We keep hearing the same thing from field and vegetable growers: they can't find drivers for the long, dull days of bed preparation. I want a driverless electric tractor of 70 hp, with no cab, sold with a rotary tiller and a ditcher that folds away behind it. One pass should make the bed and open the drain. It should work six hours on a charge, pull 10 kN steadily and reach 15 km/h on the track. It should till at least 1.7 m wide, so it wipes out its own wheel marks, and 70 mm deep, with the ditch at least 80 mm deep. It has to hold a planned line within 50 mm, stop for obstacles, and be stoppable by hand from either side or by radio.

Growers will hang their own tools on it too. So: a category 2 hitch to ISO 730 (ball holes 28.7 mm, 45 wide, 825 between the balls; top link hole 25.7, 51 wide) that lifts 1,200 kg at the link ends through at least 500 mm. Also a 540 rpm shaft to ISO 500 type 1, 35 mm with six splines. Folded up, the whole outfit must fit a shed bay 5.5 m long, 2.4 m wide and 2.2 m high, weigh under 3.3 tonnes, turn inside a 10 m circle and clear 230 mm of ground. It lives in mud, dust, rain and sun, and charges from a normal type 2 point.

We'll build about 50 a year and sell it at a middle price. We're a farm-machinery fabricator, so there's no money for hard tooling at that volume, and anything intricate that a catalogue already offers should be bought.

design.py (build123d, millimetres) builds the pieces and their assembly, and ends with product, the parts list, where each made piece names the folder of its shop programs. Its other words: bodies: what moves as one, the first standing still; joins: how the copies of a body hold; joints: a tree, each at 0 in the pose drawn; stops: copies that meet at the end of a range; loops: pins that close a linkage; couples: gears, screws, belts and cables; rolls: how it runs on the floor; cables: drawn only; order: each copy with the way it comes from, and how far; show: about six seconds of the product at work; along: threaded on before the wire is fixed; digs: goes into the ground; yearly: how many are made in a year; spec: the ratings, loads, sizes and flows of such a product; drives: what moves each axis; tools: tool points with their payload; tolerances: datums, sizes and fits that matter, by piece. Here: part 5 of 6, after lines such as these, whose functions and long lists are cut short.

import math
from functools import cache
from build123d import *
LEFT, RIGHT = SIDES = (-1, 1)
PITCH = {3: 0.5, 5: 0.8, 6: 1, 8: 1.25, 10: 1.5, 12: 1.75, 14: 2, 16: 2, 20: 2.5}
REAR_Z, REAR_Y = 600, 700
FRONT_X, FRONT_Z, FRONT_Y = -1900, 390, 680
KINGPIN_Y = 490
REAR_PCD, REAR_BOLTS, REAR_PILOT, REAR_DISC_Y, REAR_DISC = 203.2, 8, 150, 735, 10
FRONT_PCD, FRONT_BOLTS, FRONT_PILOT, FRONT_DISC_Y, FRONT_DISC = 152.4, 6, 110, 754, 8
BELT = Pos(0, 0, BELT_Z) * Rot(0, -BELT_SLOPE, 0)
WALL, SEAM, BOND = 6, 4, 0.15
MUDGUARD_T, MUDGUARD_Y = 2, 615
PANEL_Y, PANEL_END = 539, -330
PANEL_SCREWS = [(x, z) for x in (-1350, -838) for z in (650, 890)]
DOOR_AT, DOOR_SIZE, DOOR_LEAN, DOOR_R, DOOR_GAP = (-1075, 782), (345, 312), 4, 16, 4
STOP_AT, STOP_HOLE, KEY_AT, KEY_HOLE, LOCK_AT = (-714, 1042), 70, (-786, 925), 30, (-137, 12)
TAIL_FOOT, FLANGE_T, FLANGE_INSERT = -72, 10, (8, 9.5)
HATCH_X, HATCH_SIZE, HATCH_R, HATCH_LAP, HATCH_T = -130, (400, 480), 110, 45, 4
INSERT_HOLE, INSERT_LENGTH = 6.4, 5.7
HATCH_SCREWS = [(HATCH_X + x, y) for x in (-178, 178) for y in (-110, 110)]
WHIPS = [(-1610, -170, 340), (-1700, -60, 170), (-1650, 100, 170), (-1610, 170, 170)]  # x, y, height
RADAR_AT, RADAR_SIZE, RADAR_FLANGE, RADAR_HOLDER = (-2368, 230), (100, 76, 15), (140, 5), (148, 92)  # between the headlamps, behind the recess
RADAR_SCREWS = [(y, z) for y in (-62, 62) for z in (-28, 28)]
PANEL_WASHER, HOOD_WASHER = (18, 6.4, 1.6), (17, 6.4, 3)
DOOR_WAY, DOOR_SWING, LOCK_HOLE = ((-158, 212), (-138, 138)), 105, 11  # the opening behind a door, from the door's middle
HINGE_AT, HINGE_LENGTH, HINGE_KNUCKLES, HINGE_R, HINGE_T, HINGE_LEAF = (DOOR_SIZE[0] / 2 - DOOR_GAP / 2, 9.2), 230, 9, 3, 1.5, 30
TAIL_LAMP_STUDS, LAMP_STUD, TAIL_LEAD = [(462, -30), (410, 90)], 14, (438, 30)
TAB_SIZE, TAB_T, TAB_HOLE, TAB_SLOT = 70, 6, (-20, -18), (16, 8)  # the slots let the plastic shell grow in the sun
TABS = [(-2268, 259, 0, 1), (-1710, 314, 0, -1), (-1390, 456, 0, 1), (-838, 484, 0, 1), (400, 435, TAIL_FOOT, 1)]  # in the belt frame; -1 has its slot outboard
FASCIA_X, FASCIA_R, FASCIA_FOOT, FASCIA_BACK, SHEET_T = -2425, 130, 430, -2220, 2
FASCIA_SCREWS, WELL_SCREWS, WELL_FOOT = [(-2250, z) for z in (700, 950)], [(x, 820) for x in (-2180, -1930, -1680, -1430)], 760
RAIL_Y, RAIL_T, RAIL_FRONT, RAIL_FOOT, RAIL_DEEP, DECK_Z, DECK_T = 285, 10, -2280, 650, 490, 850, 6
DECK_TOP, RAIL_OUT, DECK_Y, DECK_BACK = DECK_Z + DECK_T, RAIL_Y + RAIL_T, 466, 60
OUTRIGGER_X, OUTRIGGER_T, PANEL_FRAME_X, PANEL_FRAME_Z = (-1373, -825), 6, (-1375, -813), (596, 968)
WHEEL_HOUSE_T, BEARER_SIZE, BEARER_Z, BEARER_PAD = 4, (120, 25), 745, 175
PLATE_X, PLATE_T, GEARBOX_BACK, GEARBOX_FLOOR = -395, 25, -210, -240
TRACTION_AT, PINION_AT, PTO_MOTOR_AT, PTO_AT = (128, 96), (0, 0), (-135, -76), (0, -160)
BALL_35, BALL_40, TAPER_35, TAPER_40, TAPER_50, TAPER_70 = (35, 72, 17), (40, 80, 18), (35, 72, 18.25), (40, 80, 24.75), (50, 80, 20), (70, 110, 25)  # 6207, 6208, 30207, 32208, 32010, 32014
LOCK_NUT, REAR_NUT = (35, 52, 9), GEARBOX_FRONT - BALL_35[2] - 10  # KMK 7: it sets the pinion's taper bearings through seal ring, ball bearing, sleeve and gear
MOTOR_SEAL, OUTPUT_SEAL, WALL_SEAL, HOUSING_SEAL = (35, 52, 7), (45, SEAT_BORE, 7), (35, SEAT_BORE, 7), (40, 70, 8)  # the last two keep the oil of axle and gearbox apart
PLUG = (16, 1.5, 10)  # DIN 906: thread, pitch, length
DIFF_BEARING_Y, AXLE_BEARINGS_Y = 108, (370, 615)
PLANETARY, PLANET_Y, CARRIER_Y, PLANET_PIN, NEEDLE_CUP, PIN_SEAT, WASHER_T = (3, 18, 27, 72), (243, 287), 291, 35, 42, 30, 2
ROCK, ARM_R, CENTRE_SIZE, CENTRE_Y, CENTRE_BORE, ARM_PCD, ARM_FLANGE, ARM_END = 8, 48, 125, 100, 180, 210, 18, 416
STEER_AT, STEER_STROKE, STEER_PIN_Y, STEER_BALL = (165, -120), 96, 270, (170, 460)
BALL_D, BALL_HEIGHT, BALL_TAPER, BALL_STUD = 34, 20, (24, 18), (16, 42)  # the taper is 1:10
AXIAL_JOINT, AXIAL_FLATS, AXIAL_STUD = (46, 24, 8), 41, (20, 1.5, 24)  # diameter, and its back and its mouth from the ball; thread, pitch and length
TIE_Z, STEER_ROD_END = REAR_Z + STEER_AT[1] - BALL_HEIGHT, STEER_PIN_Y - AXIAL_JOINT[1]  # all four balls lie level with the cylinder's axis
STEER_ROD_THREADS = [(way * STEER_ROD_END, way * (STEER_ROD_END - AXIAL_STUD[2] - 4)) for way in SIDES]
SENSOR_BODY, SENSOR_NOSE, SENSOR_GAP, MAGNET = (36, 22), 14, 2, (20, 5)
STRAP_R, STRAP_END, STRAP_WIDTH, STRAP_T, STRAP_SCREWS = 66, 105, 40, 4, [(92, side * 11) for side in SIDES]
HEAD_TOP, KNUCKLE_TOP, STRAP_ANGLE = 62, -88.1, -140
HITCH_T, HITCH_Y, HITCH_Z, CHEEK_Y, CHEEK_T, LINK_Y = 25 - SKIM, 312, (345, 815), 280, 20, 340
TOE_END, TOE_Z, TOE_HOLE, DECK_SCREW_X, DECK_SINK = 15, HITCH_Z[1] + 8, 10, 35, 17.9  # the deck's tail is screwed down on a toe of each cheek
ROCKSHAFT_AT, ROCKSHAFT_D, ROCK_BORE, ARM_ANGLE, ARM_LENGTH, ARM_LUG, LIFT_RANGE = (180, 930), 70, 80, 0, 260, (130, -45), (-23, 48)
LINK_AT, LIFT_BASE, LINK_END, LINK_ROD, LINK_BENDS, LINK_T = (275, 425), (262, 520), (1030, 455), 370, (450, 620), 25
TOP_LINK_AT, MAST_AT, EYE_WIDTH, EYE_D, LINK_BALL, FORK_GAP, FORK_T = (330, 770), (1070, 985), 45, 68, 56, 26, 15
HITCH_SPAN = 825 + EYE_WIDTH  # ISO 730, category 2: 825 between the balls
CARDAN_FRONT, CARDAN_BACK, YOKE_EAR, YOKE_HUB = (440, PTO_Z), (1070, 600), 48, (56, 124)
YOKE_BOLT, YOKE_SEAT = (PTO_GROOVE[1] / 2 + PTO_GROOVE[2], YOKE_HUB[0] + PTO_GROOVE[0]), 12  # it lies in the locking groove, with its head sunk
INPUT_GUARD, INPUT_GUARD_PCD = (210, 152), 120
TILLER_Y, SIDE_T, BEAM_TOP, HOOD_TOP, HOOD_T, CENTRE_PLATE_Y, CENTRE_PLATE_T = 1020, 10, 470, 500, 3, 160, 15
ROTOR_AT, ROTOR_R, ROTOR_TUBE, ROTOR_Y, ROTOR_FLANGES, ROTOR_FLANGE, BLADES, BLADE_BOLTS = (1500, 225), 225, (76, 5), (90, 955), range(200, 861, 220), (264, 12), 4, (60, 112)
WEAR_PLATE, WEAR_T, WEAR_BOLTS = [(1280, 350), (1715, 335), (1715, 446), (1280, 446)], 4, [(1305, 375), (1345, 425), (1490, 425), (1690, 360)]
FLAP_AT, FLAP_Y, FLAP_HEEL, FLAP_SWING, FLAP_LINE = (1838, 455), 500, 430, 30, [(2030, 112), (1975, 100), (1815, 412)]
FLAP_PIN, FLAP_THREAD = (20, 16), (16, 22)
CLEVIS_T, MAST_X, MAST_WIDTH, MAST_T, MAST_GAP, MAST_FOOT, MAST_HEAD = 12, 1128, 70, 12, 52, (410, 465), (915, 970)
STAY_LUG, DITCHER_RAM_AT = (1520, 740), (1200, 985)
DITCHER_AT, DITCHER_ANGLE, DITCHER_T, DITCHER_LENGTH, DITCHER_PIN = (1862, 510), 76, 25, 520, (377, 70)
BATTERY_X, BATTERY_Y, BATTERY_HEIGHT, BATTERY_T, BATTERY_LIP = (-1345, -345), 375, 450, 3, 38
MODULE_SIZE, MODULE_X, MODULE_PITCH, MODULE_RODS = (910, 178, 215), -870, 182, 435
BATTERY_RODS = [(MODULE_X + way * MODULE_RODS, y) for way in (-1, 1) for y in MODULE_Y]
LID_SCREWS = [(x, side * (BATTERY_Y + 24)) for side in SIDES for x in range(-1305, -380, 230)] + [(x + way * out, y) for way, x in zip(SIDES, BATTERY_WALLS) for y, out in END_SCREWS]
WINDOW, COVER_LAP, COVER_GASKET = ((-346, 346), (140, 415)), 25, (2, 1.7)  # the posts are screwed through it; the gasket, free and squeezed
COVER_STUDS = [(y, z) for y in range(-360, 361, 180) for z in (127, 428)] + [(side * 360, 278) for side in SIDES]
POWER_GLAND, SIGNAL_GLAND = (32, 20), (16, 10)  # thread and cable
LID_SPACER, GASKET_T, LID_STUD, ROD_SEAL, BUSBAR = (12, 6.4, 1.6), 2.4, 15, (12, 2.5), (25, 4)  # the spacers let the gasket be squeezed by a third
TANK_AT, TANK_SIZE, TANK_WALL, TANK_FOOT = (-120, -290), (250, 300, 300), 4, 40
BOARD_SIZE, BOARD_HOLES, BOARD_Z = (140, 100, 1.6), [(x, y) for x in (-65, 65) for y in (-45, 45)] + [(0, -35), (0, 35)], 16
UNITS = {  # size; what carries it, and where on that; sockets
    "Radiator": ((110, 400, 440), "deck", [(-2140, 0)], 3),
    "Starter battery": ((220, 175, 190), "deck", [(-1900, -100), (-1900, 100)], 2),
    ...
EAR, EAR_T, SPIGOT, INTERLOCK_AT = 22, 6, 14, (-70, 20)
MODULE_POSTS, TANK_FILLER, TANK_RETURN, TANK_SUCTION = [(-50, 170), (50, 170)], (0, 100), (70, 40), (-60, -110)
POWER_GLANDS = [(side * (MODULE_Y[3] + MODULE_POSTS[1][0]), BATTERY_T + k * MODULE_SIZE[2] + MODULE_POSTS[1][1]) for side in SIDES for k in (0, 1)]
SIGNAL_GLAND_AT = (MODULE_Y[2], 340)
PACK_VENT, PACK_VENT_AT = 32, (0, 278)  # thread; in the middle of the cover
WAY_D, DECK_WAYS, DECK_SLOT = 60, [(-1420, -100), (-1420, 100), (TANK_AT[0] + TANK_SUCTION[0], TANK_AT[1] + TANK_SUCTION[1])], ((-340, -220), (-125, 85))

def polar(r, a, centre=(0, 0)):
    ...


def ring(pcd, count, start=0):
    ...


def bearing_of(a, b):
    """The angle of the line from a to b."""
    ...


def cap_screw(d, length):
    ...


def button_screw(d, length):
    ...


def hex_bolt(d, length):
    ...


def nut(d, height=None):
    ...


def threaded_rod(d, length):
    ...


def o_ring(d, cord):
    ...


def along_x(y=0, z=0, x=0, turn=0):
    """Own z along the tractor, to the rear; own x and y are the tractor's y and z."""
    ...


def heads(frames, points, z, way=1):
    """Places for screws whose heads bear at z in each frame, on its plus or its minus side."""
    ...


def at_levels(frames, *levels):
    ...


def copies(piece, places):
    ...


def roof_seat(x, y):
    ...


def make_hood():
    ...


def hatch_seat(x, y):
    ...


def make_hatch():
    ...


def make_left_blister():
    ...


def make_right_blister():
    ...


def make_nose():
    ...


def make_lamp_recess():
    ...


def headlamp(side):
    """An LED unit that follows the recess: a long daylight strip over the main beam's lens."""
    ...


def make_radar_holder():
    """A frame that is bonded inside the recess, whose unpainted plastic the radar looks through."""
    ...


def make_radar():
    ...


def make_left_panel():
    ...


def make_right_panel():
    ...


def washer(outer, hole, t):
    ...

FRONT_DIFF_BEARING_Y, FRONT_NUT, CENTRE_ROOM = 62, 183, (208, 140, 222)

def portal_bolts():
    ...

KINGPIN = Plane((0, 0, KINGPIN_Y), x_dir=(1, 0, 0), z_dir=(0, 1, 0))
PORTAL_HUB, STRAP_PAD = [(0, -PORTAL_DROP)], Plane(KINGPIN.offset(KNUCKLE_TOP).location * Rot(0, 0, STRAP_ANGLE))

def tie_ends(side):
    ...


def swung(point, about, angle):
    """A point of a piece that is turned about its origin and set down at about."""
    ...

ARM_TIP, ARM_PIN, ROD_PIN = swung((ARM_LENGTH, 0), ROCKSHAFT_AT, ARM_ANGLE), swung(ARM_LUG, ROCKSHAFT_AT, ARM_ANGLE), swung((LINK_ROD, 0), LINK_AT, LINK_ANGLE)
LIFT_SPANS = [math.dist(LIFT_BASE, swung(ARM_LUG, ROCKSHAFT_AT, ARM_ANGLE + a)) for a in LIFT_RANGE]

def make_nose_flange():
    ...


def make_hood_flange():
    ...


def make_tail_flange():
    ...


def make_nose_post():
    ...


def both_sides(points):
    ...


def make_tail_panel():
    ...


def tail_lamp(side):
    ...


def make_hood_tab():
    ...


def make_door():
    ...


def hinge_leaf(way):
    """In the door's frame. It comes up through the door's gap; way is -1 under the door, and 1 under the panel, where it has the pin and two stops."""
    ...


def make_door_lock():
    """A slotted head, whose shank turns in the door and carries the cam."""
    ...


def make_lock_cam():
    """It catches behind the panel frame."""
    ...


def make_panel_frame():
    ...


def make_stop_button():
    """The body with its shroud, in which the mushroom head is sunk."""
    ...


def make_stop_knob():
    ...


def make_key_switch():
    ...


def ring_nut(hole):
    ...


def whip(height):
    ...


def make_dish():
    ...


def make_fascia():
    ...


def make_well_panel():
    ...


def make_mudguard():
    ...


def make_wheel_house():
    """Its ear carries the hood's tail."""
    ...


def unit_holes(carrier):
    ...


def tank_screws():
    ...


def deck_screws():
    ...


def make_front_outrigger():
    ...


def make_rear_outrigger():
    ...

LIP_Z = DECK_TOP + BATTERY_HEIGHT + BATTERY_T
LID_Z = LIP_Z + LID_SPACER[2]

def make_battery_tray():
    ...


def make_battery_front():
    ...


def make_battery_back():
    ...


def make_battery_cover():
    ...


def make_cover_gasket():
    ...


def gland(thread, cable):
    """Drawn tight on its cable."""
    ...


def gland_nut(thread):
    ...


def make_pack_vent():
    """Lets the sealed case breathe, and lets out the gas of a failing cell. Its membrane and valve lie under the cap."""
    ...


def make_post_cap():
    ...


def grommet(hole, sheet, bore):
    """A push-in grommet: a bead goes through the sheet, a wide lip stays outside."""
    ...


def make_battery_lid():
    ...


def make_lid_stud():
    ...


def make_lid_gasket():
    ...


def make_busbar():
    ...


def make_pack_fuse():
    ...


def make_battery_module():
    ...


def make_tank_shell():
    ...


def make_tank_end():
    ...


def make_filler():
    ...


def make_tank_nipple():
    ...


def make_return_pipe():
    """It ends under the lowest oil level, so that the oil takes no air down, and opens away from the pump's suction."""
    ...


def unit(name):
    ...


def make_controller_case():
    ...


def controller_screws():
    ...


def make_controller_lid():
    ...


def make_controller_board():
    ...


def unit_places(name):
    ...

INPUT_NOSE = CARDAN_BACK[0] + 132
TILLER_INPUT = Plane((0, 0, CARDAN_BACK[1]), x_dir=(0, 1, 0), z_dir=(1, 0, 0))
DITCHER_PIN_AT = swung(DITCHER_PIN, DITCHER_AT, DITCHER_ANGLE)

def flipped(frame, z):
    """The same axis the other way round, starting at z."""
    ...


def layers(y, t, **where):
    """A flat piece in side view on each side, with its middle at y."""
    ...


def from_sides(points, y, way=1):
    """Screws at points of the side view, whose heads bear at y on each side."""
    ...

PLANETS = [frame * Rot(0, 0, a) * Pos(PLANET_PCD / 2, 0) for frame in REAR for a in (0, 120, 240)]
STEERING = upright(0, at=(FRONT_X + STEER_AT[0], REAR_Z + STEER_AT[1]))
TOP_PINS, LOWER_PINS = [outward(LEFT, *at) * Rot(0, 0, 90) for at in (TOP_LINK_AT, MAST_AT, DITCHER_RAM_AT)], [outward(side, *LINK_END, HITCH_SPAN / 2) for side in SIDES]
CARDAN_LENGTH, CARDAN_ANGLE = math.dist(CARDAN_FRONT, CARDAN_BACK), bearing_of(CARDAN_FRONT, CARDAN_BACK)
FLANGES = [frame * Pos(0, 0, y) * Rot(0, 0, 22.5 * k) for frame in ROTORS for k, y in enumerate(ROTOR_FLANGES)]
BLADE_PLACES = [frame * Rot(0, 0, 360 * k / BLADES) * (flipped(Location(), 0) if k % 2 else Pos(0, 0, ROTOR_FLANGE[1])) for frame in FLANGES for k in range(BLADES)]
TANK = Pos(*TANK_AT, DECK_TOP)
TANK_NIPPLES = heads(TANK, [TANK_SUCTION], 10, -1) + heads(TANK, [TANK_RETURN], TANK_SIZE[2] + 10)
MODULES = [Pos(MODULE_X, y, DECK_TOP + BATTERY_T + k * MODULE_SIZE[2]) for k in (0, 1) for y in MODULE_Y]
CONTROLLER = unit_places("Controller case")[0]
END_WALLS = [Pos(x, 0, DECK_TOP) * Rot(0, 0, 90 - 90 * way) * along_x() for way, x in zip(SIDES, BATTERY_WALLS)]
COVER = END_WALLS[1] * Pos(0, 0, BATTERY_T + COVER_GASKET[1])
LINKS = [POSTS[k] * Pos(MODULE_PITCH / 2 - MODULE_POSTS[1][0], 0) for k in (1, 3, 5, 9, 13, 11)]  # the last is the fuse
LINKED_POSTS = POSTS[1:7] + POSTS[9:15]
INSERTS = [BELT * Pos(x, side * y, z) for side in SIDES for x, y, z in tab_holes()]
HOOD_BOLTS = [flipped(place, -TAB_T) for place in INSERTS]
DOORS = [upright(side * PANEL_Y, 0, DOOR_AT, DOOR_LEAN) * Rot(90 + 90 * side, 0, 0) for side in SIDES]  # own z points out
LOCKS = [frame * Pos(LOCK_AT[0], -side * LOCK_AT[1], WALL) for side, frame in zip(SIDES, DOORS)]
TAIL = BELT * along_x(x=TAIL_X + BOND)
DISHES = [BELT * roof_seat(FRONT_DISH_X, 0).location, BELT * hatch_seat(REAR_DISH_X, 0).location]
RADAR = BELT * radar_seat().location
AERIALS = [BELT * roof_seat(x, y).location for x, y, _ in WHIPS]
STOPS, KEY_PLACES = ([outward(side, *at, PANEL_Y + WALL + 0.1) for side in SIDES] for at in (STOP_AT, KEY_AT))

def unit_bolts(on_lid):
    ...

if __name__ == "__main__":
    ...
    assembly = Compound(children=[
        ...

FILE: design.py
        *copies(nut(8), heads(Location(), deck_screws(), TOE_Z, -1)),  # Deck nut
        *copies(grommet(WAY_D, DECK_T, 52), heads(Location(), DECK_WAYS, DECK_Z)),  # Deck grommet
        *copies(make_front_outrigger(), [flipped(along_x(), OUTRIGGER_X[0] + OUTRIGGER_T) * Rot(0, 0, 180), along_x(x=OUTRIGGER_X[0])]),  # Front outrigger
        *copies(make_rear_outrigger(), [flipped(along_x(), OUTRIGGER_X[1] + OUTRIGGER_T) * Rot(0, 0, 180), along_x(x=OUTRIGGER_X[1])]),  # Rear outrigger
        *copies(make_panel_frame(), layers(PANEL_Y - OUTRIGGER_T / 2, OUTRIGGER_T)),  # Panel frame
        *copies(make_wheel_house(), layers(DECK_Y + WHEEL_HOUSE_T / 2, WHEEL_HOUSE_T)),  # Wheel house
        *copies(make_mudguard(), layers((MUDGUARD_Y + DECK_Y) / 2, MUDGUARD_Y - DECK_Y)),  # Mudguard
        *copies(make_hood_tab(), [BELT * Pos(x, side * y, z - BOND - FLANGE_T - TAB_T / 2) * Rot(90 - 90 * side * way, 0, 0) * Pos(0, 0, -TAB_T / 2) for side in SIDES for x, y, z, way in TABS]),  # Hood tab
        *copies(make_nose_post(), layers(RAIL_Y + 1, OUTRIGGER_T)),  # Nose post
        Pos(0, 0, DECK_TOP) * make_battery_tray(),  # Battery tray-1
        END_WALLS[0] * make_battery_front(),  # Battery front-1
        END_WALLS[1] * make_battery_back(),  # Battery back-1
        COVER * make_battery_cover(),  # Battery cover-1
        COVER * Pos(0, 0, -COVER_GASKET[0]) * make_cover_gasket(),  # Cover gasket-1
        *copies(make_lid_stud(), heads(END_WALLS[1], COVER_STUDS, 0)),  # Cover stud
        *copies(nut(6), heads(COVER, COVER_STUDS, BATTERY_T)),  # Cover nut
        *copies(gland(*POWER_GLAND), heads(COVER, POWER_GLANDS, BATTERY_T)),  # Power gland
        *copies(gland_nut(POWER_GLAND[0]), heads(COVER, POWER_GLANDS, 0, -1)),  # Power gland nut
        *copies(gland(*SIGNAL_GLAND), heads(COVER, [SIGNAL_GLAND_AT], BATTERY_T)),  # Signal gland
        *copies(gland_nut(SIGNAL_GLAND[0]), heads(COVER, [SIGNAL_GLAND_AT], 0, -1)),  # Signal gland nut
        *copies(make_pack_vent(), heads(COVER, [PACK_VENT_AT], BATTERY_T)),  # Pack vent
        *copies(gland_nut(PACK_VENT), heads(COVER, [PACK_VENT_AT], 0, -1)),  # Pack vent nut
        *copies(make_battery_module(), MODULES[:4]),  # Battery module
        *copies(make_battery_module(), MODULES[4:]),  # Upper module
        *copies(make_busbar(), LINKS[:-1]),  # Busbar
        LINKS[-1] * make_pack_fuse(),  # Pack fuse-1
        *copies(hex_bolt(8, 12), at_levels(LINKED_POSTS, BUSBAR[1])),  # Post screw
        *copies(make_post_cap(), at_levels(LINKED_POSTS, BUSBAR[1])),  # Post cap
        *copies(o_ring((8 + ROD_SEAL[0]) / 2, ROD_SEAL[1]), heads(Location(), BATTERY_RODS, DECK_TOP)),  # Rod seal
        *copies(threaded_rod(8, 460), heads(Location(), BATTERY_RODS, DECK_Z + 449)),  # Battery rod
        *copies(nut(8), heads(Location(), BATTERY_RODS, DECK_TOP + BATTERY_T + 2 * MODULE_SIZE[2]) + heads(Location(), BATTERY_RODS, DECK_Z, -1)),  # Battery nut
        Pos(0, 0, LID_Z) * make_battery_lid(),  # Battery lid-1
        Pos(0, 0, LID_Z - GASKET_T) * make_lid_gasket(),  # Lid gasket-1
        *copies(washer(*LID_SPACER), heads(Location(), LID_SCREWS, LIP_Z)),  # Lid spacer
        *copies(hex_bolt(6, 16), heads(Location(), LID_SCREWS, LID_Z + BATTERY_T)),  # Lid screw
        *copies(nut(6), heads(Location(), LID_SCREWS, LIP_Z - BATTERY_T, -1)),  # Lid nut
        TANK * Pos(0, 0, TANK_SIZE[2] / 2 + 10) * make_tank_shell(),  # Tank shell-1
        *copies(make_tank_end(), [TANK * Rot(0, 0, angle) * Pos(TANK_SIZE[0] / 2, 0, 0) for angle in (0, 180)]),  # Tank end
        TANK * Pos(*TANK_FILLER, TANK_SIZE[2] + 10) * make_filler(),  # Filler-1
        *copies(make_tank_nipple(), TANK_NIPPLES),  # Tank nipple
        TANK_NIPPLES[1] * Pos(0, 0, -TANK_WALL) * make_return_pipe(),  # Return pipe-1
        *copies(unit("Radiator"), unit_places("Radiator")),  # Radiator
        *copies(unit("Starter battery"), unit_places("Starter battery")),  # Starter battery
        *copies(unit("Converter"), unit_places("Converter")),  # Converter
        *copies(unit("Computer"), unit_places("Computer")),  # Computer
        *copies(unit("Receiver"), unit_places("Receiver")),  # Receiver
        *copies(unit("Battery manager"), unit_places("Battery manager")),  # Battery manager
        *copies(unit("Safety relay"), unit_places("Safety relay")),  # Safety relay
        *copies(unit("Fuse box"), unit_places("Fuse box")),  # Fuse box
        *copies(unit("High-voltage box"), unit_places("High-voltage box")),  # High-voltage box
        *copies(unit("Service disconnect"), unit_places("Service disconnect")),  # Service disconnect
        *copies(unit("Valve block"), unit_places("Valve block")),  # Valve block
        *copies(unit("Inverter"), unit_places("Inverter")),  # Inverter
        *copies(unit("Charger"), unit_places("Charger")),  # Charger
        *copies(unit("Pump unit"), unit_places("Pump unit")),  # Pump unit
        *copies(hex_bolt(6, 12), unit_bolts(False) + heads(Location(), tank_screws(), DECK_TOP + TANK_WALL)),  # Unit bolt
        *copies(make_lid_stud(), heads(Location(), unit_holes("lid"), LID_Z)),  # Lid stud
        *copies(nut(6), unit_bolts(True)),  # Unit nut
        CONTROLLER * make_controller_case(),  # Controller case-1
        CONTROLLER * Pos(0, 0, BOARD_Z) * make_controller_board(),  # Controller board-1
        *copies(cap_screw(3, 8), heads(CONTROLLER, BOARD_HOLES, BOARD_Z + BOARD_SIZE[2])),  # Board screw
        CONTROLLER * Pos(0, 0, UNITS["Controller case"][0][2]) * make_controller_lid(),  # Controller lid-1
        *copies(cap_screw(5, 12), heads(CONTROLLER, controller_screws(), UNITS["Controller case"][0][2] + 3)),  # Controller screw
        BELT * make_hood(),  # Hood-1
        BELT * make_nose(),  # Nose-1
        BELT * make_lamp_recess(),  # Lamp recess-1
        BELT * headlamp(LEFT),  # Left headlamp-1
        BELT * headlamp(RIGHT),  # Right headlamp-1
        BELT * make_radar_holder(),  # Radar holder-1
        *copies(washer(INSERT_HOLE + 0.1, 5, INSERT_LENGTH), heads(RADAR, RADAR_SCREWS, -INSERT_LENGTH)),  # Radar insert
        RADAR * make_radar(),  # Radar-1
        *copies(cap_screw(5, 10), heads(RADAR, RADAR_SCREWS, RADAR_FLANGE[1])),  # Radar screw
        *copies(make_hood_flange(), [flipped(BELT, -BOND), BELT * Pos(0, 0, -BOND - FLANGE_T)]),  # Hood flange
        *copies(make_nose_flange(), [flipped(BELT, -BOND), BELT * Pos(0, 0, -BOND - FLANGE_T)]),  # Nose flange
        BELT * Pos(0, 0, TAIL_FOOT - BOND - FLANGE_T) * make_tail_flange(),  # Tail flange-1
        *copies(washer(FLANGE_INSERT[0] + 0.1, 6, FLANGE_INSERT[1]), INSERTS),  # Flange insert
        BELT * make_left_blister(),  # Left blister-1
        BELT * make_right_blister(),  # Right blister-1
        *copies(washer(*HOOD_WASHER), HOOD_BOLTS),  # Hood washer
        *copies(hex_bolt(6, 16), at_levels(HOOD_BOLTS, HOOD_WASHER[2])),  # Hood bolt
        BELT * make_hatch(),  # Hatch-1
        *copies(washer(INSERT_HOLE + 0.1, 5, INSERT_LENGTH), [BELT * roof_seat(*at).offset(-INSERT_LENGTH - 0.1).location for at in HATCH_SCREWS]),  # Hatch insert
        *copies(button_screw(5, 10), [BELT * hatch_seat(*at).location for at in HATCH_SCREWS]),  # Hatch screw
        TAIL * make_tail_panel(),  # Tail panel-1
        TAIL * Pos(0, 0, WALL) * tail_lamp(LEFT),  # Left tail lamp-1
        TAIL * Pos(0, 0, WALL) * tail_lamp(RIGHT),  # Right tail lamp-1
        *copies(nut(6), heads(TAIL, both_sides(TAIL_LAMP_STUDS), 0, -1)),  # Lamp nut
        *copies(make_dish(), DISHES),  # Dish
        AERIALS[0] * whip(WHIPS[0][2]),  # Long whip-1
        *copies(whip(WHIPS[1][2]), AERIALS[1:]),  # Short whip
        *copies(nut(12), [flipped(f, -WALL - 0.1) for f in [*AERIALS, DISHES[0]]] + [flipped(DISHES[1], -HATCH_T - 0.1)]),  # Aerial nut
        make_left_panel(),  # Left panel-1
        make_right_panel(),  # Right panel-1
        *copies(washer(*PANEL_WASHER), from_sides(PANEL_SCREWS, PANEL_Y + WALL)),  # Panel washer
        *copies(button_screw(6, 16), from_sides(PANEL_SCREWS, PANEL_Y + WALL + PANEL_WASHER[2])),  # Panel screw
        *copies(make_door(), layers(PANEL_Y + WALL / 2, WALL, at=DOOR_AT, angle=DOOR_LEAN)),  # Door
        *copies(hinge_leaf(1), DOORS),  # Panel leaf
        *copies(hinge_leaf(-1), DOORS),  # Door leaf
        *copies(make_door_lock(), LOCKS),  # Door lock
        *copies(make_lock_cam(), LOCKS),  # Lock cam
        *copies(make_stop_button(), STOPS),  # Stop shroud
        *copies(make_stop_knob(), STOPS),  # Stop button
        *copies(ring_nut(STOP_HOLE), [flipped(f, -WALL - 0.2) for f in STOPS]),  # Stop nut
        *copies(make_key_switch(), KEY_PLACES),  # Key switch
        *copies(ring_nut(KEY_HOLE), [flipped(f, -WALL - 0.2) for f in KEY_PLACES]),  # Key nut
        make_fascia(),  # Fascia-1
        *copies(make_well_panel(), layers(RAIL_OUT + SHEET_T / 2, SHEET_T)),  # Well panel
        *copies(button_screw(6, 12), from_sides(FASCIA_SCREWS + WELL_SCREWS, RAIL_OUT + SHEET_T)),  # Sheet screw
    ])


# ---------------------------------------------------------------- product
S235, S355, DC01, C45 = "mild steel S235", "structural steel S355", "steel DC01", "steel C45"
CRMO, CASE_STEEL, IRON, DUCTILE, BRONZE = "alloy steel 42CrMo4", "case-hardening steel 16MnCr5", "cast iron", "ductile iron", "phosphor bronze"
SILVER, GREY, DARK, RED, GREEN, PALE, RIM = "#d8dde2 paint", "#74767c paint", "#202428 paint", "#e2361f paint", "#17692f paint", "#d9cdbb paint", "#c4c8ce paint"
STEEL, ZINC, CAST_CASE, BLACK = "steel", "zinc steel", "#aeb2b6 paint", "black plastic"
UP, DOWN, BACK, AHEAD, ACROSS = [0, 0, 1], [0, 0, -1], [1, 0, 0], [-1, 0, 0], [0, -1, 0]
HAND = {LEFT: "left", RIGHT: "right"}


def made(material, finish, *names, **words):
    return {name: {"folder": name.lower().replace(" ", "_"), "material": material, "finish": finish, **words} for name in names}


def standard(**sizes):
    return {name.replace("_", " "): {"bought": size} for name, size in sizes.items()}


def bought(what, finish, material="steel", threads=None, **grams):
    """One unit and the grams of its parts."""
    parts = {name.replace("_", " "): {"bought": what, "finish": finish, "material": material, "grams": g} for name, g in grams.items()}
    for name, listed in (threads or {}).items():
        parts[name]["threads"] = listed
    return parts


def thread(d, start, end, at=((0, 0),), plane=Plane.XY, male=False, pitch=None):
    return [{"male": male, "d": d, "pitch": pitch or PITCH[d], **{key: list(plane.from_local_coords((*p, z))) for key, z in (("from", start), ("to", end))}} for p in at]


def bearing(number, kind, size, grams):
    inner = round((0.7 if kind == "taper roller" else 0.3) * grams)
    return bought(f"{kind} bearing {number}, {size[0]} x {size[1]} x {size[2]}", STEEL, **{f"Inner_ring_{number}": inner, f"Outer_ring_{number}": grams - inner})


def n(name, *numbers):
    return [f"{name}-{k}" for k in numbers or (1,)]


def each(name, count):
    return n(name, *range(1, count + 1))


def one(*names):
    return [f"{name}-1" for name in names]


def both(*names):
    return [copy for name in names for copy in each(name, 2)]


def of(side, *names, count=1, skip=0):
    """The copies on one side; those on the left are numbered first."""
    return [f"{name}-{skip + count * (side > 0) + k + 1}" for name in names for k in range(count)]


def races(number, *numbers):
    return n(f"Inner ring {number}", *numbers) + n(f"Outer ring {number}", *numbers)


def cone_of(number, k):
    return races(number, k)[0]


def cup_of(number, k):
    return races(number, k)[1]


def linch(k):
    return n("Linch pin", k) + n("Linch ring", k)


def pinned(fork_pins=(), top_pins=(), lower_pins=()):
    """Fork pins, each with its washer and bolt; top and lower pins, each with its linch pin."""
    bolted = [f"{name}-{k}" for k in fork_pins for name in ("Fork pin", "Pin washer", "Pin bolt")]
    return bolted + [copy for name, ks, skip in (("Top pin", top_pins, 0), ("Lower pin", lower_pins, len(TOP_PINS))) for k in ks for copy in n(name, k) + linch(skip + k)]


def tabs(name, *numbers):
    """The copies at those tabs, on both sides."""
    return [of(s, name, count=len(TABS))[k] for s in SIDES for k in numbers]


REAR_SET, FRONT_SET = "spiral bevel gearbox set 11:43 with limited-slip differential", "spiral bevel gearbox set 11:36 with differential"
CARDAN_SHAFT = "telescopic cardan shaft, 35 x 6 splines, with guard, and friction clutch set to 750 N m"
YOKE_THREAD = thread(12, -8, -30, [YOKE_BOLT[::-1]], Plane.ZX)
MODULE = "lithium iron phosphate module 51.2 V, 230 Ah, with cell monitor, "
POST_THREADS = thread(8, MODULE_SIZE[0] / 2, MODULE_SIZE[0] / 2 + 12, MODULE_POSTS, Plane.YZ)
pieces = {
    **made("ASA", SILVER, "Hood", "Nose", "Hatch", "Tail panel", "Hood flange", "Nose flange", "Tail flange"),
    **made("PA12", "#b4b8be paint", "Left blister", "Right blister"),
    **made("PA12", "white plastic", "Radar holder"),
    **made("ASA", GREY, "Left panel", "Right panel", "Door"),
    **made("ASA", BLACK, "Lamp recess"),
    **made(DC01, GREY, "Fascia"),
    **made(DC01, "#9a9da3 paint", "Mudguard"),
    **made(DC01, DARK, "Well panel"),
    **made(S355, DARK, "Left rail", "Right rail", "Rail foot", "Pivot bearer", "Motor plate", "Hitch plate", "Hitch cheek", "Top lug", "Hitch stud", "Ram stud", "Lower link", "Lift arm", "Stay lug", "Stay stud", "Stabiliser", "Steering bracket",
           "Pivot block", "Drive socket", "Propeller tube", "Quill tube", "Rotor tube", "Rotor socket", "Rotor stub", "Rotor flange", "Ditcher shank", "Wing", "Clamp bar"),
    **made(S235, DARK, "Deck", "Front outrigger", "Rear outrigger", "Panel frame", "Wheel house", "Hood tab", "Nose post", "PTO guard", "Tank shell", "Tank end", "Magnet arm", "Sensor bracket"),
    **made(S235, STEEL, "Return pipe"),
    **made(S235, "#5a6672 paint", "Battery tray", "Battery front", "Battery back", "Battery lid", "Battery cover"),
    **made(IRON, DARK, "Axle case", "Gearbox case", "Trumpet", "Centre case"),
    **made(DUCTILE, DARK, "Axle arm"),
    **made(C45, DARK, "Bearing carrier", "Rear hub", "Pinion carrier", "Trunnion", "PTO housing"),
    **made(C45, ZINC, "End washer", "Stud washer", "Pin washer", "Arm spacer"),
    **made(CRMO, ZINC, "Fork pin", "Top pin", "Lower pin"),
    **made(C45, STEEL, "Steel thrust washer", "Pinion sleeve", "Pinion housing", "Seal ring"),
    **made("brass C260", "brass", "Brass thrust washer"),
    **made("copper", "copper", "Busbar"),
    **made(CASE_STEEL, STEEL, "Traction pinion", "Traction gear", "PTO pinion", "PTO gear", "Sun shaft", "Planet", "Planet pin"),
    **made(CRMO, STEEL, "PTO shaft", "Ring gear", "Planet carrier", "Half shaft", "Front shaft", "PTO stub", "Rockshaft"),
    **made(BRONZE, "bronze", "Pivot bush", "Rock bush"),
    **made(S355, RED, "Front beam", "Rear beam", "Tiller side", "Side stiffener", "Wrap guard", "Centre plate", "Clevis plate", "Flap lug", "Flap ear", "Wear plate"),
    **made(S235, RED, "Tiller hood", "Flap"),
    **made(C45, RED, "End housing"),
    **made(S355, PALE, "Mast leg"),
    **made(S235, PALE, "Mast stay"),
    **made(S355, GREEN, "Ditcher base", "Ditcher cheek", "Ditcher beam", "Ditcher gusset", "Ditcher cap", "Wing extension"),
    **made("FR4", "green", "Controller board"),
    # Bolts from M10 up are class 10.9, and all threads but the battery's posts have medium locking compound
    **standard(Case_bolt="ISO4762 M16x55", Plate_screw="ISO10642 M12x45", Dowel="ISO2338 12x36", Motor_bolt="ISO4762 M12x35", Trumpet_bolt="ISO4762 M12x170", End_bolt="ISO4017 M16x35",
               Rear_wheel_bolt="ISO4017 M16x30", Arm_bolt="ISO4762 M12x40", Bracket_bolt="ISO4762 M12x65", Trunnion_bolt="ISO4762 M12x40", Block_bolt="ISO4017 M16x50", Portal_bolt="ISO4762 M12x35",
               Front_wheel_bolt="ISO4017 M14x30", Hitch_bolt="ISO4017 M16x50", Stud_bolt="ISO4017 M12x25", Pin_bolt="ISO4017 M10x20", PTO_bolt="ISO4762 M12x35", Guard_bolt="ISO7380 M6x12", Yoke_screw="ISO4762 M12x35", Socket_screw="ISO4026 M6x12",
               Mast_bolt="ISO4017 M12x25", Stay_bolt="ISO4017 M16x35", Gearbox_bolt="ISO4017 M12x30", Blade_bolt="ISO4017 M14x35", Blade_nut="ISO4032 M14", Housing_bolt="ISO4017 M10x25", Ditcher_bolt="ISO4017 M12x25",
               Clamp_bolt="ISO4017 M12x70", Clamp_nut="ISO4032 M12", Shank_bolt="ISO4017 M16x65", Shank_nut="ISO4032 M16", Wing_bolt="ISO4017 M10x25", Wing_nut="ISO4032 M10", Foot_bolt="ISO4017 M16x45",
               Battery_nut="ISO4032 M8", Lid_screw="ISO4017 M6x16", Lid_spacer="ISO7089 M6", Lid_nut="ISO4032 M6", Unit_bolt="ISO4017 M6x12", Unit_nut="ISO4032 M6", Post_screw="ISO4017 M8x12", Board_screw="ISO4762 M3x8",
               Plate_dowel="ISO2338 12x45", Pinion_bolt="ISO4017 M10x30", Clutch_bolt="ISO4762 M10x35", Strap_screw="ISO4017 M6x12", Sensor_nut="ISO4035 M12", Ball_nut="ISO4032 M16", Stabiliser_bolt="ISO4017 M16x40",
               Load_screw="ISO4017 M6x16", Wear_bolt="ISO4017 M10x25", Wear_nut="ISO4032 M10", Cover_nut="ISO4032 M6", Deck_screw="ISO10642 M8x45", Deck_nut="ISO4032 M8", Radar_screw="ISO4762 M5x10",
               Controller_screw="ISO4762 M5x12", Hood_bolt="ISO4017 M6x16", Hatch_screw="ISO7380 M5x10", Cap_screw="ISO7380 M6x12", Lamp_nut="ISO4032 M6", Aerial_nut="ISO4032 M12", Panel_screw="ISO7380 M6x16", Sheet_screw="ISO7380 M6x12"),
    **bearing(6207, "C3 ball", BALL_35, 290), **bearing(6208, "C3 sealed ball", BALL_40, 370), **bearing(30207, "taper roller", TAPER_35, 330),
    **bearing(32208, "taper roller", TAPER_40, 530), **bearing(32010, "taper roller", TAPER_50, 370), **bearing(32014, "taper roller", TAPER_70, 850),
    **bought("two drawn-cup needle roller bearings HK 3520 side by side, 35 x 42 x 40", STEEL, Needle_bearing=80),
    **bought("triple-lip seal 90 x 120 x 12", "black rubber", "rubber NBR", Hub_seal=160),
    **bought("lip seal 32 x 72 x 10", "black rubber", "rubber NBR", Pinion_seal=50),
    **bought("double-lip seal 50 x 80 x 10", "black rubber", "rubber NBR", Shaft_seal=55),
    **{k: v for name, size, grams in (("Motor_seal", MOTOR_SEAL, 15), ("Output_seal", OUTPUT_SEAL, 18), ("Wall_seal", WALL_SEAL, 24), ("Housing_seal", HOUSING_SEAL, 34))
       for k, v in bought("lip seal {} x {} x {}".format(*size), "black rubber", "rubber FKM", **{name: grams}).items()},
    **{k: v for name, (d, cable), grams in (("Power gland", POWER_GLAND, 95), ("Signal gland", SIGNAL_GLAND, 25)) for k, v in (
        bought(f"shielded cable gland M{d} for a cable of {cable}, IP68", "nickel", "brass", {name: thread(d, 0, -11, male=True, pitch=1.5)}, **{name: grams})
        | bought(f"gland nut M{d}", "nickel", "brass", {f"{name} nut": thread(d, 0, 6, pitch=1.5)}, **{f"{name} nut": grams // 5})).items()},
    **bought("battery vent M32 x 1.5 with its seal, IP68: a breathing membrane, and a relief valve that opens at 4 kPa", "nickel", "brass", {"Pack vent": thread(PACK_VENT, 0, -11, male=True, pitch=1.5)}, Pack_vent=110),
    **bought("gland nut M32", "nickel", "brass", {"Pack vent nut": thread(PACK_VENT, 0, 6, pitch=1.5)}, Pack_vent_nut=19),
    **bought("insulating cap for an M8 head", "#e8701a rubber", "rubber EPDM", Post_cap=4), **bought("flat gasket 2, die-cut", "black rubber", "rubber EPDM", Cover_gasket=120),
    "Stub circlip": {"bought": "circlip DIN 471 40 x 1.75", "finish": "blackened steel", "material": "spring steel", "grams": 7, "flexible": True},
    "Pin circlip": {"bought": "circlip DIN 471 30 x 1.5", "finish": "blackened steel", "material": "spring steel", "grams": 4, "flexible": True},
    **bought("linch pin DIN 11023 11 x 45 with its spring ring", ZINC, Linch_pin=45, Linch_ring=7),
    **bought("grease nipple DIN 71412 M6", ZINC, threads={"Grease nipple": thread(6, 0, -5.5, male=True)}, Grease_nipple=3),
    **bought("quick coupling ISO 7241 A 3/8, bulkhead M16 x 1.5, with its plug", ZINC, threads={"Coupler": thread(PLUG[0], 0, -HITCH_T, male=True, pitch=PLUG[1])}, Coupler=280),
    **bought("cable grommet 60 x 52", "black rubber", "rubber EPDM", Deck_grommet=14),
    **bought("large washer ISO 7093, 6.4 x 18 x 1.6", ZINC, Panel_washer=3), **bought("thick washer DIN 7349, 6.4 x 17 x 3", ZINC, Hood_washer=5),
    **bought("self-locking shaft nut KMK 7, M35 x 1.5", STEEL, threads={"Lock nut": thread(35, 0, LOCK_NUT[2], pitch=1.5)}, Lock_nut=70),
    **bought("shim DIN 988 90 x 110", STEEL, Rear_shim=24), **bought("shim DIN 988 63 x 80", STEEL, Front_shim=15), **bought("shim DIN 988 70 x 80", STEEL, Shaft_shim=9),
    **bought("shim DIN 988 40 x 50", STEEL, Rear_pinion_shim=6), **bought("shim DIN 988 35 x 45", STEEL, Front_pinion_shim=5),  # these set the pinions' depth
    **bought("taper plug DIN 906 M16 x 1.5", ZINC, threads={"Oil plug": thread(PLUG[0], 0, -PLUG[2], male=True, pitch=PLUG[1])}, Oil_plug=12),
    **bought("breather M16 x 1.5", "brass", "brass", {"Breather": thread(PLUG[0], 0, -PLUG[2], male=True, pitch=PLUG[1])}, Breather=45),
    **bought("shoulder screw ISO 7379 20 x 16, M16", "blackened steel", threads={"Shoulder screw": thread(FLAP_THREAD[0], 0, -FLAP_THREAD[1], male=True)}, Shoulder_screw=140),
    **bought("adjustable track rod with two sealed ball joints: axial M20 x 1.5, and taper 24", DARK, threads={"Ball stud": thread(BALL_STUD[0], -BALL_TAPER[1], -BALL_STUD[1], male=True),
             "Axial joint": thread(AXIAL_STUD[0], -AXIAL_JOINT[1], -AXIAL_JOINT[1] - AXIAL_STUD[2], male=True, pitch=AXIAL_STUD[1])}, Tie_rod=1100, Axial_joint=330, Ball_stud=260),
    **bought("weld-in ball end, category 2", DARK, Link_eye=380), **bought("weld-in ball end, category 2", STEEL, Link_ball=450),
    **bought("front-drive dog clutch 1200 N m, spring engaged, freed by oil", DARK, Clutch_housing=4300, Clutch_shaft=3900),
    **bought("water-cooled permanent-magnet motor 400 V, 40 kW, 130 N m, 300 N m peak, 6000 rpm, with resolver and spring brake", CAST_CASE, "aluminium", Motor=54000, Motor_rotor=22000),
    **bought(REAR_SET, STEEL, threads={"Rear pinion": thread(35, REAR_NUT - 13, REAR_NUT, male=True, pitch=1.5)}, Rear_pinion=3800, Rear_differential=24000, Rear_side_gear=1300),

    **bought(FRONT_SET, STEEL, threads={"Front pinion": thread(35, FRONT_NUT, FRONT_NUT + 11, male=True, pitch=1.5)}, Front_pinion=1600, Front_differential=8000, Front_side_gear=450),
    **bought("wet disc brake 200, spring applied, released by oil", DARK, Brake_housing=13000, Brake_disc=3500),
    **bought("portal gearbox end 3.75:1 with kingpin", DARK, "cast iron", {"Portal head": thread(12, ARM_END, ARM_END + 22, portal_bolts()) + thread(20, HEAD_TOP - 18, HEAD_TOP, plane=KINGPIN),
             "Left knuckle": thread(6, -12, 0, STRAP_SCREWS, STRAP_PAD),
             "Front hub": thread(14, FRONT_DISC_Y - 24, FRONT_DISC_Y, ring(FRONT_PCD, FRONT_BOLTS))}, Portal_head=11000, Portal_input=700, Portal_shaft=1800, Left_knuckle=24000, Right_knuckle=24000, Front_hub=11000),
    **bought("wheel W10 x 28 with tyre 11.2-28", RIM, Rear_wheel=44000), **bought("wheel W10 x 28 with tyre 11.2-28", "black rubber", "rubber", Rear_tyre=52000),
    **bought("wheel W7 x 18 with lug tyre 780 x 230", RIM, Front_wheel=17000), **bought("wheel W7 x 18 with lug tyre 780 x 230", "black rubber", "rubber", Front_tyre=24000),
    **bought("flanged hub cap 110", DARK, Hub_cap=450),
    **bought("knurled insert M5 x 5.7, set in hot", "brass", "brass", dict.fromkeys(("Hatch insert", "Radar insert"), thread(5, 0, INSERT_LENGTH)), Hatch_insert=0.6, Radar_insert=0.6),
    **bought("knurled insert M6 x 9.5, set in hot", "brass", "brass", {"Flange insert": thread(6, 0, FLANGE_INSERT[1])}, Flange_insert=1.9),
    **bought("double-rod steering cylinder 55/32 x 192", DARK, Steering_barrel=3600),
    **bought("double-rod steering cylinder 55/32 x 192", "chrome", threads={"Steering rod": [t for ends in STEER_ROD_THREADS for t in thread(AXIAL_STUD[0], *ends, pitch=AXIAL_STUD[1])]}, Steering_rod=3300),
    **bought("single-acting hydraulic cylinder 63/32 x 162 with breather", DARK, Lift_barrel=4200), **bought("single-acting hydraulic cylinder 63/32 x 162 with breather", "chrome", Lift_piston=2400),
    **bought("hydraulic cylinder 40/28 x 430", "#4a4644 paint", Ditcher_barrel=5200), **bought("hydraulic cylinder 40/28 x 430", "chrome", Ditcher_piston=3400),
    **bought("angle sensor 5 V, M20", BLACK, "plastic", {"Steering sensor": thread(20, 0, -SENSOR_NOSE, male=True)}, Steering_sensor=90),
    **bought("angle sensor 5 V, M12", BLACK, "plastic", {"Lift sensor": thread(12, 0, -SENSOR_NOSE, male=True)}, Lift_sensor=70),
    **bought("screw-on strain sensor 200 um/m, reading to 1 um/m, 24 V 0.5 W, with CAN bus and two plugs", STEEL, Load_sensor=130),
    **bought("diametral magnet 20 x 5, potted", BLACK, "plastic", Sensor_magnet=9),
    **bought("lift rod, category 2", DARK, Lift_rod=5200),
    **bought("top link, category 2", DARK, Top_link=5600),
    **bought(CARDAN_SHAFT, DARK, threads={"Cardan yoke": YOKE_THREAD, "Slip clutch": YOKE_THREAD}, Cardan_yoke=2700, Slip_clutch=7500, Cardan_cross=700, Cardan_tube=6200, Cardan_bar=5400),
    **bought("implement input guard 210 x 150", BLACK, "HDPE", Input_guard=380),
    **bought("centre-drive tiller gearbox 2.25:1", RED, "cast iron", {"Tiller gearbox": thread(16, -MAST_GAP / 2, MAST_GAP / 2, [STAY_LUG], Plane.XZ)
             + thread(6, INPUT_NOSE, INPUT_NOSE + 12, ring(INPUT_GUARD_PCD, 4, 45), TILLER_INPUT)}, Tiller_gearbox=80000, Tiller_input=3300, Tiller_king_shaft=3800, Tiller_output=3100),
    **bought("L-shaped tiller blade 225", "blackened steel", "spring steel", Blade=880),
    **bought(MODULE + "plus on the right", "#2f5fa8 plastic", "aluminium", {"Battery module": POST_THREADS}, Battery_module=70000),
    **bought(MODULE + "plus on the left", "#2f5fa8 plastic", "aluminium", {"Upper module": POST_THREADS}, Upper_module=70000),
    **bought("battery fuse link 400 A, 700 V DC", "white plastic", "copper", Pack_fuse=420),
    **bought("tie stud M8 x 460 with a plain shank", ZINC, threads={"Battery rod": thread(8, 0, -30, male=True) + thread(8, -435, -460, male=True)}, Battery_rod=180),
    **bought("O-ring 7.5 x 2.5", "black rubber", "rubber EPDM", Rod_seal=1), **bought("self-adhesive foam gasket 2.4, die-cut", "black rubber", "foam EPDM", Lid_gasket=30),
    **bought("self-clinching stud M6 x 15, ribbed under its flush head", ZINC, threads=dict.fromkeys(("Lid stud", "Cover stud"), thread(6, BATTERY_T, LID_STUD, male=True)), Lid_stud=3, Cover_stud=3),
    **bought("weld-on filler neck with breather cap", DARK, Filler=320), **bought("weld-on hose nipple DN 19", DARK, Tank_nipple=70),
    **bought("radiator with header tank, guarded fan 24 V 200 W and coolant pump 24 V 80 W", DARK, "aluminium", Radiator=14000),
    **bought("lead-acid battery 12 V 55 Ah in its tray, with a terminal fuse of 80 A", BLACK, "plastic", Starter_battery=16000),
    **bought("DC/DC converter 300-500 V to 27 V, 1.5 kW", CAST_CASE, "aluminium", Converter=4000),
    **bought("driving computer 24 V 60 W with inertial unit and radio", DARK, "aluminium", Computer=2400),
    **bought("obstacle radar 77 GHz, 24 V 5 W, 0.2 to 70 m, 90 x 20 degrees, with CAN bus", BLACK, "plastic", Radar=300),
    **bought("two-antenna RTK receiver and radio modem 24 V 8 W", "#3b6ea5 paint", "aluminium", Receiver=900),
    **bought("battery management unit with cell protection and interlock input, 24 V", BLACK, "plastic", Battery_manager=1100),
    **bought("two-channel safety relay 24 V with radio stop and three pairs of forced contacts, 8 A", "#e8c418 plastic", "plastic", Safety_relay=600),
    **bought("fuse and relay box 24 V 60 A", BLACK, "plastic", Fuse_box=900),
    **bought("high-voltage box 750 V 400 A, 600 A for a minute: fuses, two contactors, precharge, insulation monitor", "#e87a1e paint", "aluminium", **{"High-voltage_box": 14000}),
    **bought("manual service disconnect 750 V 400 A with interlock, in its box", "#e87a1e plastic", "plastic", Service_disconnect=1500),
    **bought("valve block 24 V: relief valve 18 MPa, return filter, steering, lift with load holding, auxiliary with port reliefs 18 MPa, brake release, front-drive release", ZINC, Valve_block=16000),
    **bought("water-cooled inverter 600 V, 250 A peak", CAST_CASE, "aluminium", Inverter=6500),
    **bought("on-board charger 6.6 kW, 300-500 V, with type 2 inlet", CAST_CASE, "aluminium", Charger=17000),
    **bought("gear pump 25 l/min, 16 MPa, with motor 400 V 10 kW and inverter", DARK, "aluminium", Pump_unit=26000),
    **bought("sealed die-cast enclosure 170 x 130 x 58 with eight cable glands", CAST_CASE, "aluminium", {"Controller case": thread(3, EAR_T + 2, BOARD_Z, BOARD_HOLES) + thread(5, 41, 55, controller_screws())}, Controller_case=760, Controller_lid=180),
    **bought("LED headlamp 24 V 30 W, left", "white plastic", "PC", Left_headlamp=380), **bought("LED headlamp 24 V 30 W, right", "white plastic", "PC", Right_headlamp=380),
    **{k: v for s in SIDES for k, v in bought(f"LED tail lamp 24 V 4 W with two studs M6, {HAND[s]}", "#d42a1c plastic", "PC", {f"{HAND[s].title()} tail lamp": thread(6, 0, -LAMP_STUD, [(s * y, z) for y, z in TAIL_LAMP_STUDS], male=True)}, **{f"{HAND[s].title()}_tail_lamp": 420}).items()},
    **bought("satellite antenna 150, stud M12", "white plastic", "plastic", {"Dish": thread(12, 0, -22, male=True)}, Dish=420),
    **bought("whip antenna 340, stud M12", "#3a3632 plastic", "plastic", {"Long whip": thread(12, 0, -22, male=True)}, Long_whip=150),
    **bought("whip antenna 170, stud M12", "#b9b2a6 plastic", "plastic", {"Short whip": thread(12, 0, -22, male=True)}, Short_whip=110),
    **bought("slotted turn lock M10", "chrome", threads={"Door lock": thread(10, -WALL - 0.2, -16, male=True)}, Door_lock=55),
    **bought("cam for a turn lock M10", ZINC, threads={"Lock cam": thread(10, -WALL - 0.2, -16)}, Lock_cam=35),
    **bought("cranked piano hinge 230 with stop, to bond", STEEL, "stainless steel 304", Panel_leaf=130, Door_leaf=115),
    **bought("emergency stop switch 24 V, two channels, in a shroud", "#3a1c24 plastic", "plastic", {"Stop shroud": thread(STOP_HOLE - 0.6, 0, -30, male=True, pitch=2)}, Stop_shroud=130),
    **bought("emergency stop switch 24 V, two channels, in a shroud", "#d81e28 plastic", "plastic", Stop_button=15),
    **bought("ring nut 70", BLACK, "plastic", {"Stop nut": thread(STOP_HOLE - 0.6, 0, 8, pitch=2)}, Stop_nut=15),
    **bought("key switch 24 V 10 A", "chrome", "zinc", {"Key switch": thread(KEY_HOLE - 0.6, 0, -30, male=True, pitch=1.5)}, Key_switch=110),
    **bought("ring nut 30", BLACK, "plastic", {"Key nut": thread(KEY_HOLE - 0.6, 0, 8, pitch=1.5)}, Key_nut=6),
}

BLADE_FIXINGS = each("Blade bolt", 2 * len(BLADE_PLACES)) + each("Blade nut", 2 * len(BLADE_PLACES))
TILLER_FRAME = one("Front beam", "Rear beam", "Centre plate") + both("Tiller side", "Side stiffener", "Wrap guard", "Tiller hood") + each("Clevis plate", 4) + both("Flap lug")
bodies = {
    "frame": one("Axle case"),
    "traction rotor": one("Motor rotor", "Traction pinion") + n("Inner ring 6207", 1, 4),
    "pinion": one("Rear pinion", "Traction gear", "Propeller tube", "Front pinion", "Pinion sleeve", "Socket screw", "Seal ring", "Rear pinion shim", "Front pinion shim", "Clutch shaft")
    + n("Inner ring 6207", 7) + both("Lock nut", "Inner ring 32208", "Inner ring 30207", "Drive socket"),
    "rear differential": one("Rear differential") + n("Inner ring 32014", 1, 4),
    "pto rotor": n("Motor rotor", 2) + one("PTO pinion") + n("Inner ring 6207", 2, 5),
    "pto": one("PTO shaft", "PTO gear", "Quill tube", "PTO stub", "Stub circlip", "Cardan yoke", "Yoke screw") + n("Inner ring 6207", 3, 6) + n("Drive socket", 3, 4) + both("Inner ring 6208"),
    "front axle": one("Centre case", "Pinion carrier", "Trunnion", "Pinion seal", "Steering sensor", "Steering barrel") + each("Arm bolt", 8) + each("Bracket bolt", 8) + both("Front shim") + n("Oil plug", 5, 6) + n("Breather", 3) + each("Trunnion bolt", 8) + each("Portal bolt", 12)
    + both("Axle arm", "Outer ring 30207", "Outer ring 32010", "Portal head", "Steering bracket"),
    "front differential": one("Front differential") + both("Inner ring 32010"),
    "steering rod": one("Steering rod") + both("Axial joint"),
    "rockshaft": one("Rockshaft") + both("Lift arm", "Arm spacer") + n("End washer", 5, 6) + n("End bolt", 5, 6) + n("Sensor magnet", 2),
    "top link": one("Top link"),
    "tiller": TILLER_FRAME + one("Tiller gearbox", "Ditcher base") + both("Mast leg", "Mast stay", "Stay bolt", "End housing", "Ditcher cheek") + each("Mast bolt", 8) + each("Gearbox bolt", 4) + each("Housing bolt", 8)
    + each("Ditcher bolt", 4) + n("Outer ring 6208", 3, 4) + n("Shaft seal", 2, 3) + pinned([7], [2, 3], [1, 2])
    + one("Input guard") + each("Guard bolt", 4) + both("Shoulder screw", "Wear plate") + each("Wear bolt", 2 * len(WEAR_BOLTS)) + each("Wear nut", 2 * len(WEAR_BOLTS)),
    "flap": one("Flap") + both("Flap ear"),
    "front cross": n("Cardan cross", 1), "cardan tube": one("Cardan tube"), "cardan bar": one("Cardan bar"), "rear cross": n("Cardan cross", 2),
    "tiller input": one("Tiller input", "Slip clutch") + n("Yoke screw", 2),
    "tiller king shaft": one("Tiller king shaft"),
    "rotor": one("Tiller output") + both("Rotor tube", "Rotor socket", "Rotor stub") + each("Rotor flange", len(FLANGES)) + each("Blade", len(BLADE_PLACES)) + BLADE_FIXINGS + n("Inner ring 6208", 3, 4),
    "ditcher": one("Ditcher beam", "Ditcher cap", "Ditcher shank") + both("Ditcher gusset", "Clamp bar", "Clamp bolt", "Clamp nut", "Shank bolt", "Shank nut", "Wing", "Wing extension") + each("Wing bolt", 4) + each("Wing nut", 4) + pinned([8]),
    "ditcher barrel": one("Ditcher barrel"), "ditcher piston": one("Ditcher piston"),
}


def hinge(name, on, moves, at, axis=ACROSS, **words):
    return {"name": name, "type": "hinge", "on": on, "moves": moves, "at": list(at), "axis": list(axis), **words}


def slide(name, on, moves, at, axis, travel):
    return {"name": name, "type": "slide", "on": on, "moves": moves, "at": list(at), "axis": list(axis), "range": list(travel)}


def xz(point, y=0):
    return [point[0], y, point[1]]


def heading(a, b):
    return xz(polar(1, bearing_of(a, b)))


def shaft(name, at, **words):
    return hinge(name, "frame", name, (GEARBOX_FLOOR, at[0], REAR_Z + at[1]), BACK, **words)


def couple(follows, drive, ratio, *between, **words):
    return {"follows": follows, "drive": drive, "ratio": ratio, "between": list(between), **words}


def pin_loop(a, b, at, axis=ACROSS):
    return {"between": [a, b], "at": list(at), "axis": list(axis)}


def joined(kind, *pairs):
    """Each pair is a copy or a list of copies, and a copy or a list of as many."""
    return [[a, b, kind] for first, second in pairs for a, b in zip(first, second * len(first) if len(second) == 1 else second)]


FINAL_DRIVE = 1 + PLANETARY[3] / PLANETARY[1]
CROSS_AXIS = xz(polar(1, CARDAN_ANGLE + 90))
LIFT_STROKE = [span - math.dist(LIFT_BASE, ARM_PIN) for span in LIFT_SPANS]
DITCHER_STROKE = math.dist(DITCHER_RAM_AT, swung(DITCHER_PIN, DITCHER_AT, 0)) - math.dist(DITCHER_RAM_AT, DITCHER_PIN_AT)
joints = [
    shaft("traction rotor", TRACTION_AT), shaft("pinion", PINION_AT), shaft("pto rotor", PTO_MOTOR_AT), shaft("pto", PTO_AT, after={"lift": 0}),  # the controller stops it above a lift of 12, where the front cross comes to 25 degrees
    hinge("rear differential", "frame", "rear differential", (0, 0, REAR_Z)),
    hinge("axle pivot", "frame", "front axle", (FRONT_X, 0, REAR_Z), BACK, range=[-ROCK, ROCK], holds_by="load"),
    hinge("front differential", "front axle", "front differential", (FRONT_X, 0, REAR_Z)),
    slide("steering", "front axle", "steering rod", STEERING.position, ACROSS, (-STEER_STROKE, STEER_STROKE)),
    hinge("lift", "frame", "rockshaft", xz(ROCKSHAFT_AT), range=list(LIFT_RANGE)),
    hinge("top link", "frame", "top link", xz(TOP_LINK_AT)),
]
loops, couples = [], []
for s in SIDES:
    h = HAND[s]
    bodies |= {
        f"{h} sun": of(s, "Sun shaft", "Rear side gear", "Brake disc"),
        f"{h} rear wheel": of(s, "Cap screw", count=4) + of(s, "Half shaft", "Shaft shim", "Planet carrier", "Rear hub", "Hub cap", "Rear wheel", "Rear tyre", "End washer", "End bolt") + of(s, "End washer", "End bolt", skip=2)
        + of(s, "Planet pin", "Pin circlip", "Steel thrust washer", "Brass thrust washer", count=3) + of(s, "Inner ring 32014", count=3)[1:] + of(s, "Rear wheel bolt", count=REAR_BOLTS),
        **{f"{h} planet {k + 1}": of(s, "Planet", "Needle bearing", count=3)[k::3] for k in range(3)},
        f"{h} front shaft": of(s, "Front shaft", "Front side gear", "Portal input"),
        f"{h} king shaft": of(s, "Portal shaft"),
        f"{h} knuckle": one(f"{h.title()} knuckle") + of(s, "Ball stud", "Ball nut") + (one("Magnet arm", "Sensor magnet") + both("Strap screw")) * (s == LEFT),
        f"{h} front wheel": of(s, "Front hub", "Front wheel", "Front tyre") + of(s, "Front wheel bolt", count=FRONT_BOLTS),
        f"{h} tie rod": of(s, "Tie rod"),
        f"{h} lift barrel": of(s, "Lift barrel"),
        f"{h} lift piston": of(s, "Lift piston") + pinned([1 + (s > 0)]),
        f"{h} lift rod": of(s, "Lift rod") + pinned([3 + (s > 0), 5 + (s > 0)]),
        f"{h} lower link": of(s, "Lower link", "Stabiliser", "Stabiliser bolt") + of(s, "Link eye", "Link ball", count=2),
        f"{h} door": of(s, "Door", "Door leaf"),
        f"{h} lock": of(s, "Door lock", "Lock cam"),
    }
    joints += [
        hinge(f"{h} rear wheel", "frame", f"{h} rear wheel", (0, s * AXLE_BEARINGS_Y[1], REAR_Z)),
        hinge(f"{h} sun", "frame", f"{h} sun", (0, s * 200, REAR_Z)),
        *[hinge(f"{h} planet {k + 1}", f"{h} rear wheel", f"{h} planet {k + 1}", (PLANETS[3 * (s > 0) + k] * Pos(0, 0, sum(PLANET_Y) / 2)).position) for k in range(3)],
        hinge(f"{h} front shaft", "front axle", f"{h} front shaft", (FRONT_X, s * 440, REAR_Z)),
        hinge(f"{h} king shaft", "front axle", f"{h} king shaft", (FRONT_X, s * KINGPIN_Y, REAR_Z - 50), UP),
        hinge(f"{h} kingpin", "front axle", f"{h} knuckle", (FRONT_X, s * KINGPIN_Y, REAR_Z - 130), UP),
        hinge(f"{h} front wheel", f"{h} knuckle", f"{h} front wheel", (FRONT_X, s * FRONT_Y, FRONT_Z)),
        hinge(f"{h} tie rod", "steering rod", f"{h} tie rod", (*tie_ends(s)[0], TIE_Z + BALL_HEIGHT), UP),
        hinge(f"{h} lift barrel", "frame", f"{h} lift barrel", xz(LIFT_BASE, s * LINK_Y)),
        slide(f"{h} lift piston", f"{h} lift barrel", f"{h} lift piston", xz(LIFT_BASE, s * LINK_Y), heading(LIFT_BASE, ARM_PIN), (LIFT_STROKE[0] - 1, LIFT_STROKE[1] + 1)),
        hinge(f"{h} lift rod", "rockshaft", f"{h} lift rod", xz(ARM_TIP, s * LINK_Y)),
        hinge(f"{h} lower link", "frame", f"{h} lower link", xz(LINK_AT, s * LINK_Y)),
        hinge(f"{h} lock", f"{h} door", f"{h} lock", LOCKS[s > 0].position, Plane(LOCKS[s > 0]).z_dir, holds_by=of(s, "Lock cam", "Panel frame")),
        hinge(f"{h} door", "frame", f"{h} door", (DOORS[s > 0] * Pos(HINGE_AT[0], 0, HINGE_AT[1])).position, Plane(DOORS[s > 0]).y_dir, range=[0, DOOR_SWING],
              after={f"{h} lock": 180}, holds_by=of(s, "Lock cam", "Panel frame")),
    ]
    loops += [
        pin_loop(f"{h} tie rod", f"{h} knuckle", (*tie_ends(s)[1], TIE_Z + BALL_HEIGHT), UP),
        pin_loop(f"{h} lift piston", "rockshaft", xz(ARM_PIN, s * LINK_Y)),
        pin_loop(f"{h} lift rod", f"{h} lower link", xz(ROD_PIN, s * LINK_Y)),
    ]
joints += [
    hinge("tiller", "left lower link", "tiller", xz(LINK_END, LEFT * HITCH_SPAN / 2)),
    hinge("front cross", "pto", "front cross", xz(CARDAN_FRONT)),
    hinge("cardan tube", "front cross", "cardan tube", xz(CARDAN_FRONT), CROSS_AXIS),
    slide("cardan bar", "cardan tube", "cardan bar", xz(CARDAN_FRONT), heading(CARDAN_FRONT, CARDAN_BACK), (-45, 95)),
    hinge("rear cross", "cardan bar", "rear cross", xz(CARDAN_BACK), CROSS_AXIS),
    hinge("tiller input", "tiller", "tiller input", (INPUT_NOSE, 0, CARDAN_BACK[1]), BACK),
    hinge("tiller king shaft", "tiller", "tiller king shaft", (ROTOR_AT[0], 0, BEAM_TOP), UP),
    hinge("rotor", "tiller", "rotor", xz(ROTOR_AT)),
    hinge("flap", "tiller", "flap", xz(FLAP_AT), range=[0, FLAP_SWING], holds_by="load"),
    hinge("ditcher", "tiller", "ditcher", xz(DITCHER_AT), range=[-DITCHER_ANGLE, 0]),
    hinge("ditcher barrel", "tiller", "ditcher barrel", xz(DITCHER_RAM_AT)),
    slide("ditcher piston", "ditcher barrel", "ditcher piston", xz(DITCHER_RAM_AT), heading(DITCHER_RAM_AT, DITCHER_PIN_AT), (-1, DITCHER_STROKE + 1)),
]
loops += [
    pin_loop("right lower link", "tiller", xz(LINK_END, HITCH_SPAN / 2)),
    pin_loop("top link", "tiller", xz(MAST_AT)),
    *[{"between": ["rear cross", "tiller input"], "type": "ball", "at": xz(CARDAN_BACK, s * YOKE_EAR), "axis": ACROSS} for s in SIDES],
    pin_loop("ditcher piston", "ditcher", xz(DITCHER_PIN_AT)),
]
